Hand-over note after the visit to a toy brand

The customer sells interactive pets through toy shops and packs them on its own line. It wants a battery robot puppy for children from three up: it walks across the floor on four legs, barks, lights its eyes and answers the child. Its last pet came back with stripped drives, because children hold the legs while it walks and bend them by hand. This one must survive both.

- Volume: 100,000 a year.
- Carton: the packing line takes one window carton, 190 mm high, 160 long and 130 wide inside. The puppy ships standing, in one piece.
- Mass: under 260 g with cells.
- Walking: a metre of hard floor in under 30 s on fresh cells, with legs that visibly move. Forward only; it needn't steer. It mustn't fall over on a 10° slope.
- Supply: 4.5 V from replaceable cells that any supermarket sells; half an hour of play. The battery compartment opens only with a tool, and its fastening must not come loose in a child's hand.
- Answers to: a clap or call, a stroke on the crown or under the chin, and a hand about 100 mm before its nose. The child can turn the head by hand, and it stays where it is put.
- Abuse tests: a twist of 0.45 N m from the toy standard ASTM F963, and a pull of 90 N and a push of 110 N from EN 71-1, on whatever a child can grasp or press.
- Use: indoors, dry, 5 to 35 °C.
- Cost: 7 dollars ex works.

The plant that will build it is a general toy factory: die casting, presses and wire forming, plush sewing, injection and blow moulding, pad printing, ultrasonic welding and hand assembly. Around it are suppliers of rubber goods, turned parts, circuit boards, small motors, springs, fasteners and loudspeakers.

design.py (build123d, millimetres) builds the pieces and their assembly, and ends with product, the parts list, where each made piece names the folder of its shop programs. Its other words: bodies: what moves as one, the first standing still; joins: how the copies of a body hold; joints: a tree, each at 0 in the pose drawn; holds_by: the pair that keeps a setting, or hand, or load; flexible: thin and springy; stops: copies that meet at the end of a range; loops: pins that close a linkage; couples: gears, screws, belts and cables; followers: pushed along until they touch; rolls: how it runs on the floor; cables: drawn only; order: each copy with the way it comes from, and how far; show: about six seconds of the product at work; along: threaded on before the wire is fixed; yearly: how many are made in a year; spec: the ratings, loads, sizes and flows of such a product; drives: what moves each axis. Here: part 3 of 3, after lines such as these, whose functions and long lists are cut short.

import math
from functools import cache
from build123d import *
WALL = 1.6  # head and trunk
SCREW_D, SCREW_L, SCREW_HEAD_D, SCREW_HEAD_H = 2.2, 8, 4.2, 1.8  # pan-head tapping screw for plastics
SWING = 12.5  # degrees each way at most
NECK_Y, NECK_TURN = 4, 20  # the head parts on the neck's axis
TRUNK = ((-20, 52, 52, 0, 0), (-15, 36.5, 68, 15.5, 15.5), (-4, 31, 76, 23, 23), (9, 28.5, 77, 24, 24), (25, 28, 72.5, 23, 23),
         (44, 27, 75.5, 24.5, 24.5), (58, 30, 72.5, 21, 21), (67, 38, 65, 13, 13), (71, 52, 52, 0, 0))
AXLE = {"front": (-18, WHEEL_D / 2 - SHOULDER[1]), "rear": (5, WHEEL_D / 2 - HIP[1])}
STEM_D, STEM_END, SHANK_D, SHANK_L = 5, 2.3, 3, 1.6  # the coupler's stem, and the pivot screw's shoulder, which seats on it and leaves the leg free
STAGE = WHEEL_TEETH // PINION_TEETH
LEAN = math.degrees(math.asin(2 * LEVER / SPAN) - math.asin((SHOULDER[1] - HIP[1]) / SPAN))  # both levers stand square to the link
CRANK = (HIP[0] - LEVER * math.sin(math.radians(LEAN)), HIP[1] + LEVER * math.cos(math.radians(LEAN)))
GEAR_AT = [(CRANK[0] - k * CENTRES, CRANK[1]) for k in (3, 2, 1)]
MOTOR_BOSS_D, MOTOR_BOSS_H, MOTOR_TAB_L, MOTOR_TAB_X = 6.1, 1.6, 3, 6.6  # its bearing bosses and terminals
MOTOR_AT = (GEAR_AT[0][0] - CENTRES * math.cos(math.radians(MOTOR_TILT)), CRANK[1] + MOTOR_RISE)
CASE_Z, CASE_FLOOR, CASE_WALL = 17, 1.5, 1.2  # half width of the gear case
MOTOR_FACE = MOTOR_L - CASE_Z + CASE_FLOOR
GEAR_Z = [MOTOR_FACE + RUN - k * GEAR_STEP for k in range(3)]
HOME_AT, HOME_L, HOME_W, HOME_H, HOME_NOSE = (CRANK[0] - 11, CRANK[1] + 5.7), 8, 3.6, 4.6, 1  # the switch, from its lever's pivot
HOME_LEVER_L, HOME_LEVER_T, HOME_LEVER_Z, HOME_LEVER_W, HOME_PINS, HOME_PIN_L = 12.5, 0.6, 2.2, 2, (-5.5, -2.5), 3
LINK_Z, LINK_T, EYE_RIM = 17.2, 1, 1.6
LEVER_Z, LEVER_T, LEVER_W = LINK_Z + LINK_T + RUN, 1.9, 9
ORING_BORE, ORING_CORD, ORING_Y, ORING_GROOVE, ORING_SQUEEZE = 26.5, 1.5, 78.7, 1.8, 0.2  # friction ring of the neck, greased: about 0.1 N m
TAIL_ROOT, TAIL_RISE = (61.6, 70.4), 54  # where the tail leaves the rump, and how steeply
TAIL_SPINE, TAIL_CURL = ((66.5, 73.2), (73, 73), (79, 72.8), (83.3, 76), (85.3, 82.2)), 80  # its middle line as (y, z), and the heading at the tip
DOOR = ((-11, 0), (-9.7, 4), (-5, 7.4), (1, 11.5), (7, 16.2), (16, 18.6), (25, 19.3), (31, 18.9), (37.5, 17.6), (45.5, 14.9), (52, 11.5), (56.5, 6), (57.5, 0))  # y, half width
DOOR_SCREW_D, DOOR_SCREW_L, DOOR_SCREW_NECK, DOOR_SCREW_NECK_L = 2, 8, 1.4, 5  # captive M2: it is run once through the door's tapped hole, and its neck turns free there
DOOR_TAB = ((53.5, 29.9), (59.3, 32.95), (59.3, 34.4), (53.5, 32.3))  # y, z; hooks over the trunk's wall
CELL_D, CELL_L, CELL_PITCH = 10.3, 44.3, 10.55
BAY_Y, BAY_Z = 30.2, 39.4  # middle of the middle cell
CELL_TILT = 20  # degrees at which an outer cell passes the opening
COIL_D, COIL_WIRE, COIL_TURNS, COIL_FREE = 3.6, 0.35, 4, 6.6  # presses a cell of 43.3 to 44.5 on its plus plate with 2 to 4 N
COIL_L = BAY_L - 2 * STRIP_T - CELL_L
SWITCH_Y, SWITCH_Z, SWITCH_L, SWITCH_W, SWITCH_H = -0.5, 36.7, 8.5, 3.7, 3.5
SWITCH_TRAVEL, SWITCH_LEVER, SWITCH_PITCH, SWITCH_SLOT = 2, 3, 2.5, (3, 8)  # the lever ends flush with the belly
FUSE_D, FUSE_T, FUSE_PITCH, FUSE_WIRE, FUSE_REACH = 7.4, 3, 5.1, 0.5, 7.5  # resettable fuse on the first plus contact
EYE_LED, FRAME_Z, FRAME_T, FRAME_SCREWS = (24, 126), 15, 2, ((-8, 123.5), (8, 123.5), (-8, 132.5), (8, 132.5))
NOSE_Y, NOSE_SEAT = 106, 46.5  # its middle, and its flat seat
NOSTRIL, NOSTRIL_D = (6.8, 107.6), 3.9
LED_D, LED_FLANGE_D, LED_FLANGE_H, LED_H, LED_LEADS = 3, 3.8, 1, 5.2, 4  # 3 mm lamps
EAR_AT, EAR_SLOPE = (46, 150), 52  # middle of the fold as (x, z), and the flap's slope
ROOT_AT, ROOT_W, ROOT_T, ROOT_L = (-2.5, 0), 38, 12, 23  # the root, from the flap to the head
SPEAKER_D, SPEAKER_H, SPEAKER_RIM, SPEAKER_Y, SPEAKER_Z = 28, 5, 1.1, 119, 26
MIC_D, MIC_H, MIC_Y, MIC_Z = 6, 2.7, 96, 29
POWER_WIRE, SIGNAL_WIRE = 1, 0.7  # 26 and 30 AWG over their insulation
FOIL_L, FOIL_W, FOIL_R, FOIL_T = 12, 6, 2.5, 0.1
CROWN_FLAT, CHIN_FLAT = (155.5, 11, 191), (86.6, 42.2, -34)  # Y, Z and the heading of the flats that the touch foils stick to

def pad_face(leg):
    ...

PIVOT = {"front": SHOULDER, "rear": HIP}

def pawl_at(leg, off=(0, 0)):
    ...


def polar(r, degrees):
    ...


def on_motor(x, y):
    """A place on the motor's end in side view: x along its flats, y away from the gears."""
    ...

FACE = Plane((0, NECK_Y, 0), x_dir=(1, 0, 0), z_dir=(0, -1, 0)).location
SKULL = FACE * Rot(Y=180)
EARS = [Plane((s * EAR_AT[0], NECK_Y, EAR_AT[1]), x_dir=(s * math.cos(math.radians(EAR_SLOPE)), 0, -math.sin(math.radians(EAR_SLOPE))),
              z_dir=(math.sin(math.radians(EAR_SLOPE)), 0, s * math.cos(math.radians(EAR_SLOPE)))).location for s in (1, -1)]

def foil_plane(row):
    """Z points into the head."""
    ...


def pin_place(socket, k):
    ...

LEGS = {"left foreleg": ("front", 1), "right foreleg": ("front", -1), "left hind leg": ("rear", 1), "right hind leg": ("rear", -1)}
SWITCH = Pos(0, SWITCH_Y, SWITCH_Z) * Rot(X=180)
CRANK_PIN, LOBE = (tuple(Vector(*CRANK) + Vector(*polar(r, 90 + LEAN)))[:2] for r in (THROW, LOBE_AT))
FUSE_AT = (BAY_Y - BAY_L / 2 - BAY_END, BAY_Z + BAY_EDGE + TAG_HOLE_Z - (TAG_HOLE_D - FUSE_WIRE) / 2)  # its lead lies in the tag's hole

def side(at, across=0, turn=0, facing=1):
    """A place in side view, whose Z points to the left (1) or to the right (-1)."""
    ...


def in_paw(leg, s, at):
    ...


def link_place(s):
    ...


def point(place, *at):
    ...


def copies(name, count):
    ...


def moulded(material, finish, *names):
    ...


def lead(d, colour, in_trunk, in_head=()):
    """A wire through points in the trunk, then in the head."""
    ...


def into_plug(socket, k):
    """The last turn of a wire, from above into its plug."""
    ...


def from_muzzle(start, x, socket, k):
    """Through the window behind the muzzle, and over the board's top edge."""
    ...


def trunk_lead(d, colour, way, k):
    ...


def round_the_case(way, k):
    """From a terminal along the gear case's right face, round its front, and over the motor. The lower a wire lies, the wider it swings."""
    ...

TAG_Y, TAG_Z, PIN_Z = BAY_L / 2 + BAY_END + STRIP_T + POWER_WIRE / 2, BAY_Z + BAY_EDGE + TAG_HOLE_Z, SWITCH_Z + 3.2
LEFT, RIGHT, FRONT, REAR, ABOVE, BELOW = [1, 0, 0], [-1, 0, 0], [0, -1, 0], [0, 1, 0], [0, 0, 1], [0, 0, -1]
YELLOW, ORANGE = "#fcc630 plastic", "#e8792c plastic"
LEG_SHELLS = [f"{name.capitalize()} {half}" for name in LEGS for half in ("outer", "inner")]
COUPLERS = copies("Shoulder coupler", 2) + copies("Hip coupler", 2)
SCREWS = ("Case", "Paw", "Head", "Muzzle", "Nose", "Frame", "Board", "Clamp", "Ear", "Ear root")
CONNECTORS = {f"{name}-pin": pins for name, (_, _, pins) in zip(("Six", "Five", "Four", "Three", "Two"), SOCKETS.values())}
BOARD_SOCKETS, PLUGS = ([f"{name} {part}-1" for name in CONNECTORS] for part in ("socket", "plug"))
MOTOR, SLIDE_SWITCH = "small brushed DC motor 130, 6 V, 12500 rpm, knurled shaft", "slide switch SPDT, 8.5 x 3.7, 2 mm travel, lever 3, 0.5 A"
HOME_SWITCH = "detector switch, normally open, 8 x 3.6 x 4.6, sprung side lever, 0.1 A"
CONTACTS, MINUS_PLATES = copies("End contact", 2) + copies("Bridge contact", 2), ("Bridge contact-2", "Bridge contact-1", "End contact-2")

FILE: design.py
GEAR_TRAIN = [("crank", "Output gear-1"), ("third gear", "Stepped gear-3"), ("second gear", "Stepped gear-2"), ("first gear", "Stepped gear-1"), ("rotor", "Pinion-1")]


def put(names, way=None, travel=0, **more):
    return {"put": [names] if isinstance(names, str) else names, **({"from": way, "travel": travel} if way else {}), **more}


def hinge(name, on, place, **more):
    return {"name": name, "type": "hinge", "on": on, "moves": name, "at": point(place), "axis": LEFT, **more}


def leg_steps(k, name, s):
    inward = RIGHT if s > 0 else LEFT
    return [{"group": f"{name} hub", "steps": [put(f"{name.capitalize()} inner-1"), put(f"Detent disc-{k}", [s, 0, 0], 10)]},
            {"group": name, "steps": [put(f"{name.capitalize()} outer-1"), put(f"Axle-{k}", inward, 15), put(f"Wheel-{k}", inward, 15), put(f"Pawl-{k}", inward, 15),
                                      put(f"Detent spring-{k}", inward, 15), put(f"@{name} hub", inward, 25), put(f"Paw screw-{k}", inward, 20)]},
            put(f"@{name}", [s, 0, 0], 20), put(f"Pivot screw-{k}", [s, 0, 0], 20)]


def ear_steps(k, name, s):
    up = [s * math.sin(math.radians(EAR_SLOPE)), 0, math.cos(math.radians(EAR_SLOPE))]
    return [{"group": f"{name} ear", "steps": [put(f"{name.capitalize()} ear bottom-1"), put(f"{name.capitalize()} ear top-1", up, 15), put([f"Ear screw-{2 * k - 1}", f"Ear screw-{2 * k}"], up, 20)]}]


product = {
    "name": "Intelligent robot puppy toy",
    "yearly": 100000,
    "pieces": {
        **moulded("ABS", YELLOW, "Right trunk shell", "Left trunk shell", "Battery door", "Battery box", "Head front", "Head back"),
        **moulded("ABS", ORANGE, "Collar", *LEG_SHELLS, "Left ear top", "Left ear bottom", "Right ear top", "Right ear bottom"),
        **moulded("ABS", "white plastic", "Muzzle", "Eye frame", "Speaker clamp", "Right gear case", "Left gear case"),
        **moulded("ABS", "black plastic", "Nose"),
        **moulded("PC", "#e9e6ee plastic", "Left eye", "Right eye"),  # opal, so that the lamps shine through
        **moulded("TPU", ORANGE, "Tail"),
        **moulded("PP", "#f2c018 plastic", "Wheel"),
        **moulded("PA6", "#efe9d6 plastic", "Stepped gear"),
        **moulded("PA6-GF30", "#efe9d6 plastic", "Shoulder coupler", "Hip coupler"),
        **moulded("acetal (POM)", "white plastic", "Pinion", "Output gear", "Clutch disc", "Eccentric", "Pawl", "Detent disc"),
        "Link": {"folder": "link", "material": "galvanised steel DX51D", "finish": "zinc steel"},
        "Crankshaft": {"folder": "crankshaft", "material": "mild steel S235", "finish": "steel"},
        "Clutch spring": {"folder": "clutch_spring", "material": "spring steel", "finish": "steel"},
        "Detent spring": {"folder": "detent_spring", "material": "spring steel", "finish": "steel"},
        "Cell spring": {"folder": "cell_spring", "material": "spring steel", "finish": "nickel"},
        "End contact": {"folder": "end_contact", "material": "stainless spring steel 301", "finish": "nickel", "flexible": True},
        "Bridge contact": {"folder": "bridge_contact", "material": "stainless spring steel 301", "finish": "nickel", "flexible": True},
        "Touch foil": {"folder": "touch_foil", "material": "copper", "finish": "copper"},
        "Board": {"folder": "board", "material": "FR4", "finish": "green plastic"},
        **{f"{name} screw": {"bought": "TAPPING 2.2x8"} for name in SCREWS},
        "Trunk screw": {"bought": "TAPPING 2.2x9.5"},
        "Pivot screw": {"bought": "pan head shoulder tapping screw for plastics 2.2 x 8, cross recess, shoulder 3 x 1.6", "material": "steel", "finish": "zinc steel", "grams": 0.38,
                        "threads": [{"male": True, "d": SCREW_D, "pitch": -0.8, "from": [0, 0, -SHANK_L], "to": [0, 0, -SCREW_L]}]},
        "Door screw": {"bought": "captive pan head screw M2 x 8, cross recess, reduced shank", "material": "steel", "finish": "zinc steel", "grams": 0.24,
                       "threads": [{"male": True, "d": DOOR_SCREW_D, "pitch": 0.4, "from": [0, 0, -DOOR_SCREW_NECK_L], "to": [0, 0, -DOOR_SCREW_L]}]},
        "Door insert": {"bought": "INSERT M2x4"},
        "Clip": {"bought": "DIN6799 2.3"},
        "Clutch washer": {"bought": "ISO7089 M4"},
        "Axle": {"bought": "ISO2338 2x10"},
        "Gear pin": {"bought": "ISO2338 2x16"},
        "Neck ring": {"bought": "ORING 26.5x1.5"},
        "Cell": {"bought": "CELL AAA"},
        "Motor": {"bought": MOTOR, "material": "steel", "finish": "zinc steel", "grams": 16.6},
        "Motor shaft": {"bought": MOTOR, "material": "steel", "finish": "steel", "grams": 0.27},
        "Switch": {"bought": SLIDE_SWITCH, "material": "steel", "finish": "zinc steel", "grams": 0.3},
        "Switch lever": {"bought": SLIDE_SWITCH, "material": "acetal (POM)", "finish": "black plastic", "grams": 0.03},
        "Home switch": {"bought": HOME_SWITCH, "material": "PA6", "finish": "black plastic", "grams": 0.2},
        "Home lever": {"bought": HOME_SWITCH, "material": "acetal (POM)", "finish": "white plastic", "grams": 0.03},
        "Fuse": {"bought": "resettable PTC fuse, radial leads at 5.1, holds 0.5 A, trips at 1 A", "material": "epoxy", "finish": "yellow plastic", "grams": 0.25},
        "Speaker": {"bought": "mylar cone speaker, 28 mm, 8 ohm, 0.5 W", "material": "steel", "finish": "black plastic", "grams": 5.5},
        "Microphone": {"bought": "electret microphone, 6 mm, two pins, -42 dB", "material": "aluminium", "finish": "aluminium", "grams": 0.26},
        "Eye lamp": {"bought": "two-colour LED 3 mm, blue and green, two leads, 20 mA", "material": "epoxy", "finish": "clear", "grams": 0.12},
        "Infrared emitter": {"bought": "infrared LED 3 mm, 940 nm, 15 mA, 0.02 W", "material": "epoxy", "finish": "dark grey plastic", "grams": 0.12},
        "Infrared receiver": {"bought": "infrared phototransistor 3 mm, 940 nm", "material": "epoxy", "finish": "black plastic", "grams": 0.12},
        **{f"{name} socket": {"bought": f"JST B{pins}B-PH-K socket, 2 A", "material": "PA6", "finish": "white plastic", "grams": round(0.02 + 0.05 * pins, 2)} for name, pins in CONNECTORS.items()},
        **{f"{name} plug": {"bought": f"JST PHR-{pins} plug, 2 A", "material": "PA6", "finish": "white plastic", "grams": round(0.02 + 0.04 * pins, 2)} for name, pins in CONNECTORS.items()},
    },
    "bodies": {
        "trunk": ["Right trunk shell-1"],
        "head": ["Head front-1", "Head back-1", "Muzzle-1", "Nose-1", "Nose screw-1", "Infrared emitter-1", "Infrared receiver-1", "Left eye-1", "Right eye-1", "Eye frame-1",
                 "Board-1", "Speaker-1", "Speaker clamp-1", "Microphone-1", "Left ear top-1", "Left ear bottom-1", "Right ear top-1", "Right ear bottom-1", *BOARD_SOCKETS, *PLUGS,
                 *(copy for name in ("Muzzle screw", "Eye lamp", "Touch foil", "Board screw", "Clamp screw", "Ear root screw") for copy in copies(name, 2)),
                 *copies("Head screw", 4), *copies("Frame screw", 4), *copies("Ear screw", 4)],
        "rotor": ["Motor shaft-1", "Pinion-1"],
        **{name: [copy] for name, copy in GEAR_TRAIN[1:4]},
        "crank": ["Crankshaft-1", "Clutch disc-1", "Output gear-1", "Clutch spring-1", "Clutch washer-1", *copies("Clip", 2), *copies("Eccentric", 2)],
        "left link": ["Link-1"],
        "right link": ["Link-2"],
        **{name: [f"{name.capitalize()} outer-1", f"{name.capitalize()} inner-1", COUPLERS[k - 1], *(f"{part}-{k}" for part in ("Axle", "Paw screw", "Pivot screw", "Detent disc", "Detent spring"))]
           for k, name in enumerate(LEGS, 1)},
        **{f"{name} {part.lower()}": [f"{part}-{k}"] for k, name in enumerate(LEGS, 1) for part in ("Wheel", "Pawl")},
        "switch": ["Switch lever-1"],
        "home lever": ["Home lever-1"],
    },
    "joins": [
        ["Pinion-1", "Motor shaft-1", "press"],
        ["Door insert-1", "Battery box-1", "press"],  # its knurl is melted in with a hot tip
        *([copy, "Battery box-1", "snap"] for copy in CONTACTS),
        *([spring, plate, "solder"] for spring, plate in zip(copies("Cell spring", 3), MINUS_PLATES)),
        ["Fuse-1", "End contact-1", "solder"],
        ["Switch-1", "Battery box-1", "glue"],
        ["Home switch-1", "Right gear case-1", "glue"],
        *(["Collar-1", shell, "snap"] for shell in ("Left trunk shell-1", "Right trunk shell-1")),
        *([copy, "Eye frame-1", "glue"] for copy in copies("Eye lamp", 2)),
        *([copy, "Head back-1", "glue"] for copy in ("Microphone-1", "Speaker-1")),
        ["Touch foil-1", "Head front-1", "glue"],
        ["Touch foil-2", "Muzzle-1", "glue"],
        *([socket, "Board-1", "solder"] for socket in BOARD_SOCKETS),
        *([plug, socket, "press"] for plug, socket in zip(PLUGS, BOARD_SOCKETS)),  # their friction locks let go by hand
    ],
    "joints": [
        *(hinge(name, "trunk", side(at, z)) for (name, _), at, z in zip(GEAR_TRAIN, (CRANK, *GEAR_AT[::-1], MOTOR_AT), (0, *GEAR_Z[::-1], MOTOR_FACE))),
        *(hinge(f"{name} link", "crank", side(CRANK_PIN, s * (LINK_Z + LINK_T / 2))) for name, s in (("left", 1), ("right", -1))),
        *(hinge(name, "trunk", side(PIVOT[leg], s * (pad_face(leg) - WALL)), range=[-SWING, SWING]) for name, (leg, s) in LEGS.items()),
        *(hinge(f"{name} wheel", name, in_paw(leg, s, AXLE[leg])) for name, (leg, s) in LEGS.items()),
        *(hinge(f"{name} pawl", name, in_paw(leg, s, pawl_at(leg)), range=[-12, 1]) for name, (leg, s) in LEGS.items()),
        {"name": "neck", "type": "hinge", "on": "trunk", "moves": "head", "at": [0, NECK_Y, ORING_Y], "axis": ABOVE, "range": [-NECK_TURN, NECK_TURN], "holds_by": ["Neck ring-1", "Head front-1"]},
        {"name": "switch", "type": "slide", "on": "trunk", "moves": "switch", "at": point(SWITCH, 0, 0, SWITCH_H), "axis": LEFT, "range": [0, SWITCH_TRAVEL]},
        hinge("home lever", "trunk", side(HOME_AT, CASE_FLOOR - CASE_Z + HOME_LEVER_Z), range=[-6, 1]),
    ],
    "stops": [{"joint": "neck", "at": NECK_TURN, "between": ["Head back-1", "Right trunk shell-1"]}, {"joint": "neck", "at": -NECK_TURN, "between": ["Head back-1", "Left trunk shell-1"]}],
    "loops": [
        *({"between": [f"{name} link", f"{name} foreleg"], "at": point(link_place(s), 0, 0, LINK_T / 2), "axis": LEFT} for name, s in (("left", 1), ("right", -1))),
        *({"type": "slot", "between": [f"{name} hind leg", "crank"], "at": point(side(CRANK_PIN, s * (LEVER_Z + LEVER_T / 2))), "axis": LEFT, "along": [0, *polar(1, 90 + LEAN)]}
          for name, s in (("left", 1), ("right", -1))),
    ],
    "couples": [{"follows": fast, "drive": slow, "ratio": -STAGE, "between": [small, large]} for (slow, large), (fast, small) in zip(GEAR_TRAIN, GEAR_TRAIN[1:])],
    "followers": [*({"joint": f"{name} pawl", "between": [f"Pawl-{k}", f"Wheel-{k}"], "toward": 1} for k, name in enumerate(LEGS, 1)),
                  {"joint": "home lever", "between": ["Home lever-1", "Eccentric-2"], "toward": -1}],
    # At 4.5 V the motor runs free at 9400 rpm. Behind cells and fuses it stalls at 0.55 A and 2 mN m: 81 to 1 at 65 % gives 0.1 N m.
    # The clutch slips at 0.06, so it lets go down to 3 V; and the controller cuts the motor when the home switch is silent for 2 s.
    "drives": [{"joint": "crank", "by": ["Motor-1", "Motor shaft-1"], "rated": 0.035, "peak": 0.06, "speed": 480}],
    # No wheel is driven: the front pair and the hind pair of legs spread and gather, and push off their pawled wheels in turn, for 35 mm a crank turn.
    "rolls": {"along": FRONT, "wheels": [[f"{name} wheel", f"Wheel-{k}"] for k, name in enumerate(LEGS, 1)]},
    # One rail: three AAA cells, 4.5 V, 0.35 A at play and 0.8 A as the motor starts, through the fuse on the first contact and the slide switch to the board's polarity guard ("trunk").
    # Motor (0.15 A walking): the board's H-bridge behind a fuse of its own that trips at 0.4 A, by "trunk"; it brakes, and backs the crank up to its home. Home switch: an input, by "trunk".
    # Speaker (0.25 W): the voice chip and a transistor bridge, by "sound". Microphone: a transistor amplifier on a filtered supply and a controller input, by "sound". Eye lamps: two outputs, by "eyes".
    # Infrared pair: an output and an input, by "nose". Touch foils: two touch inputs, by "touch". The slide switch is the stop: it cuts the rail.
    "cables": [
        lead(POWER_WIRE, "red", [(0.7 - CELL_PITCH, FUSE_AT[0] - 2.3, FUSE_AT[1] + FUSE_PITCH - 0.3), (-8.3, SWITCH_Y + 1.8, PIN_Z + 1.7), (-6.3, SWITCH_Y, PIN_Z), (-SWITCH_PITCH - 0.4, SWITCH_Y, PIN_Z)]),

        trunk_lead(POWER_WIRE, "red", [(0, SWITCH_Y, PIN_Z + 0.4), (3, SWITCH_Y, PIN_Z + 1.1), (7, SWITCH_Y, PIN_Z + 1.1), (10.5, SWITCH_Y - 1.5, PIN_Z + 3.5),
                                       (11, -4.8, 50), (11, -4.4, 55), (11, -1.8, 60.5), (11, -0.2, 65.5), (9.5, 3.5, 71)], 0),
        trunk_lead(POWER_WIRE, "black", [(CELL_PITCH, BAY_Y + TAG_Y, TAG_Z), (CELL_PITCH, BAY_Y + TAG_Y + 0.8, 43), (CELL_PITCH, BAY_Y + TAG_Y + 1, 47.5), (10, 57, 54), (9.5, 53.5, 62), (9.8, 47, 65),
                                         (9.8, 35, 65), (8.5, 26, 65), (7, 20, 66.5), (5.5, 15, 71)], 1),
        *(trunk_lead(d, colour, round_the_case(way, k), k) for k, (d, colour, way) in enumerate((
            (POWER_WIRE, "blue", [on_motor(MOTOR_TAB_X, 1.2), (6, 63)]), (POWER_WIRE, "white", [on_motor(-MOTOR_TAB_X, 1.2), (4.5, 55), (3.5, 59.6)]),
            (SIGNAL_WIRE, "green", [(HOME_AT[0] + HOME_PINS[0] - 0.6, HOME_AT[1]), (18, 60.5), (11, 61.9), (7, 61.9)]),
            (SIGNAL_WIRE, "grey", [(HOME_AT[0] + HOME_PINS[1], HOME_AT[1] - 0.6), (27, 58.6), (18, 59.5), (11, 61), (7, 61)])), 2)),
        # The leads from the back of the head lie in loops, so that they can be plugged in while it is open.
        *(lead(SIGNAL_WIRE, colour, [], [*(point(SKULL, x + dx, SPEAKER_Y + dy, z) for dx, dy, z in ((0, -8.9, SPEAKER_Z - 3.9), (-2, -9, 15), (-11, -2 + x, 11), (-4, 7 - x, 10), (10, 6 + x, 10), (18, -6, 9))),
                                         *into_plug("sound", k)])
          for k, (colour, x) in enumerate((("red", -1.5), ("black", 1.5)), 3)),
        *(lead(SIGNAL_WIRE, colour, [], [*(point(SKULL, x + dx, MIC_Y + dy, z) for dx, dy, z in ((0, 0, MIC_Z - MIC_H - 2), (-2, -x / 2, 19), (-13, x, 15), (-20, 7, 12), (-12, 12 - x, 8), (1, 10, 7))),
                                         *into_plug("sound", k)])
          for k, (colour, x) in enumerate((("white", -1.27), ("black", 1.27)))),
        *(lead(SIGNAL_WIRE, ("blue", "green")[k % 2], [], [*(point(FACE, x, EYE_LED[1], z) for z in (FRAME_Z - LED_FLANGE_H - LED_LEADS, 6)),
                                                           point(FACE, (x - pin_place("eyes", k)[0]) / 2, EYE_LED[1] - 2, -2 - k), *into_plug("eyes", k)])
          for k, x in enumerate(s * EYE_LED[0] + leg for s in (1, -1) for leg in (1.27, -1.27))),
        *(lead(SIGNAL_WIRE, colour, [], from_muzzle([(x, NOSTRIL[1], NOSE_SEAT - LED_LEADS), (x, NOSTRIL[1] - 0.5, 38)], 3 - 3 * k, "nose", k))
          for k, (colour, x) in enumerate((("red", NOSTRIL[0] + 1.27), ("black", NOSTRIL[0] - 1.27), ("white", -NOSTRIL[0] - 1.27)))),
        lead(SIGNAL_WIRE, "black", [], [point(FACE, s * (NOSTRIL[0] - dx), NOSTRIL[1] + dy, NOSE_SEAT - LED_LEADS - dz) for s, dx, dy, dz in ((1, 1.27, 0, 0), (1, 3.5, 1, 3), (-1, 3.5, 1, 3), (-1, 1.27, 0, 0))]),
        lead(SIGNAL_WIRE, "yellow", [], from_muzzle([point(foil_plane(CHIN_FLAT).location, -3, 0, z) for z in (FOIL_T, 5)], -5, "touch", 0)),
        lead(SIGNAL_WIRE, "yellow", [], [*(point(FACE * foil_plane(CROWN_FLAT).location, -3, 0, z) for z in (FOIL_T, 12)), point(FACE, -10, 128, -1), *into_plug("touch", 1)]),
    ],
    "order": [
        {"group": "motor", "steps": [put(["Motor-1", "Motor shaft-1"]), put("Pinion-1", LEFT, 12)]},
        {"group": "crank", "steps": [put("Crankshaft-1"), put("Clip-1", FRONT, 8), put("Clutch disc-1", RIGHT, 25), put("Output gear-1", RIGHT, 25), put("Clutch spring-1", RIGHT, 20),
                                     put("Clutch washer-1", RIGHT, 10), put("Clip-2", FRONT, 8), put("Eccentric-2", RIGHT, 10)]},
        {"group": "gearbox", "steps": [put("Right gear case-1"), put(["Home switch-1", "Home lever-1"], LEFT, 25), put(copies("Gear pin", 3), LEFT, 20), put("@crank", LEFT, 45),
                                       put("Stepped gear-3", LEFT, 20), put("Stepped gear-2", LEFT, 20), put("@motor", LEFT, 40), put("Stepped gear-1", LEFT, 15), put("Eccentric-1", LEFT, 10),
                                       put("Left gear case-1", LEFT, 25), put(copies("Case screw", 3), RIGHT, 25)]},
        *({"group": f"minus contact {k}", "steps": [put(plate), put(f"Cell spring-{k}", way, 6)]} for k, (plate, way) in enumerate(zip(MINUS_PLATES, (FRONT, REAR, FRONT)), 1)),
        {"group": "battery box", "steps": [put("Battery box-1"), put("Door insert-1", BELOW, 8), put("End contact-1", BELOW, 12), *(put(f"@minus contact {k}", BELOW, 12) for k in (1, 2, 3)),
                                           put("Fuse-1", FRONT, 10), put(["Switch-1", "Switch lever-1"], BELOW, 15)]},
        put("@gearbox"), put("Link-2", RIGHT, 10), put(["Shoulder coupler-2", "Hip coupler-2"], RIGHT, 10), put("Right trunk shell-1", RIGHT, 40), put("@battery box", LEFT, 40),
        put("Tail-1", LEFT, 10), put("Link-1", LEFT, 10), put(["Shoulder coupler-1", "Hip coupler-1"], LEFT, 10), put("Left trunk shell-1", LEFT, 40), put(copies("Trunk screw", 4), RIGHT, 35),
        put("Collar-1", ABOVE, 20), put("Neck ring-1", ABOVE, 10),
        *(step for k, (name, (_, s)) in enumerate(LEGS.items(), 1) for step in leg_steps(k, name, s)),
        *ear_steps(1, "left", 1), *ear_steps(2, "right", -1),
        {"group": "muzzle", "steps": [put("Nose-1"), put(["Infrared emitter-1", "Infrared receiver-1"], REAR, 12), put("Muzzle-1", REAR, 15), put("Nose screw-1", REAR, 35), put("Touch foil-2", REAR, 30)]},
        {"group": "eye frame", "steps": [put("Eye frame-1"), put(copies("Eye lamp", 2), REAR, 10)]},
        {"group": "board", "steps": [put("Board-1"), put(BOARD_SOCKETS, REAR, 8)]},
        {"group": "face", "steps": [put("Head front-1"), put("Touch foil-1", path=[[0, 1, -6], [0, 20, 0]]), put(["Left eye-1", "Right eye-1"], REAR, 45), put("@eye frame", REAR, 45),
                                    put(copies("Frame screw", 4), REAR, 30), put("@muzzle", FRONT, 35), put(copies("Muzzle screw", 2), REAR, 35), put("@board", REAR, 20),
                                    put(copies("Board screw", 2), REAR, 25), put(PLUGS[2:], REAR, 12)]},
        {"group": "skull", "steps": [put("Head back-1"), put(["Speaker-1", "Microphone-1"], FRONT, 35), put("Speaker clamp-1", FRONT, 30), put(copies("Clamp screw", 2), FRONT, 35),
                                     put("@left ear", FRONT, 20), put("@right ear", FRONT, 20), put(copies("Ear root screw", 2), FRONT, 55)]},
        put("@face", FRONT, 40), put(PLUGS[:2], REAR, 12), put("@skull", REAR, 70), put(copies("Head screw", 4), REAR, 45),
        # The outer cells go in with the minus end first, straight onto their springs, and are then swung up.
        *(put(f"Cell-{k}", path=[[0, *polar(-8, CELL_TILT)], [0, 0, -25]], turn={"at": [0, BAY_Y + (CELL_L - COIL_L) / 2, BAY_Z - COIL_D / 2], "axis": LEFT, "angle": CELL_TILT}) for k in (1, 3)),
        put("Cell-2", BELOW, 25),
        put("Battery door-1", path=[[0, -4, -1.3], [0, 0, -15]], turn={"at": [0, DOOR[-1][0], DOOR_TAB[0][1] + 1.6], "axis": LEFT, "angle": 10}), put("Door screw-1", BELOW, 20),
    ],
    "show": [
        {"light": True, "seconds": 0.5},
        {"move": {"crank": 1080, "roll": 105}, "seconds": 2.3, "steady": True},
        {"move": {"crank": 1170}, "seconds": 0.4},
        {"move": {"crank": 1080, "neck": NECK_TURN}, "seconds": 0.6},
        {"move": {"neck": -NECK_TURN}, "seconds": 1},
        {"move": {"neck": 0, "crank": 1800, "roll": 175}, "seconds": 1.5, "steady": True},
    ],
    "spec": {"grams": 210,
             "volts": 4.5, "run_hours": 0.5, "size": [None, None, 170],
             "work": [{"drive": "crank", "by": "motor", "out": "left foreleg", "travel": 23, "newtons": 40, "rated": 35}],
             # The abuse tests of toys: a twist of 0.45 N m, a pull of 90 N and a push of 110 N
             "loads": [*({"joint": name, "newton_metres": 0.45} for name in ("left foreleg", "left hind leg", "neck")),
                       {"on": "Left ear bottom-1", "newtons": 90, "way": [round(v, 2) for v in (polar(1, 90 - EAR_SLOPE)[0], 0, polar(1, 90 - EAR_SLOPE)[1])], "at": point(EARS[0], *ROOT_AT, 0)},
                       {"on": "Tail-1", "newtons": 90, "way": [0, *(round(v, 2) for v in polar(1, TAIL_RISE))], "at": [0, *TAIL_SPINE[0]]},
                       {"on": "Left eye-1", "newtons": 110, "way": REAR},
                       {"on": "Left trunk shell-1", "newtons": 110, "way": BELOW, "at": [1, *TRUNK[5][:3:2]]}]},
}
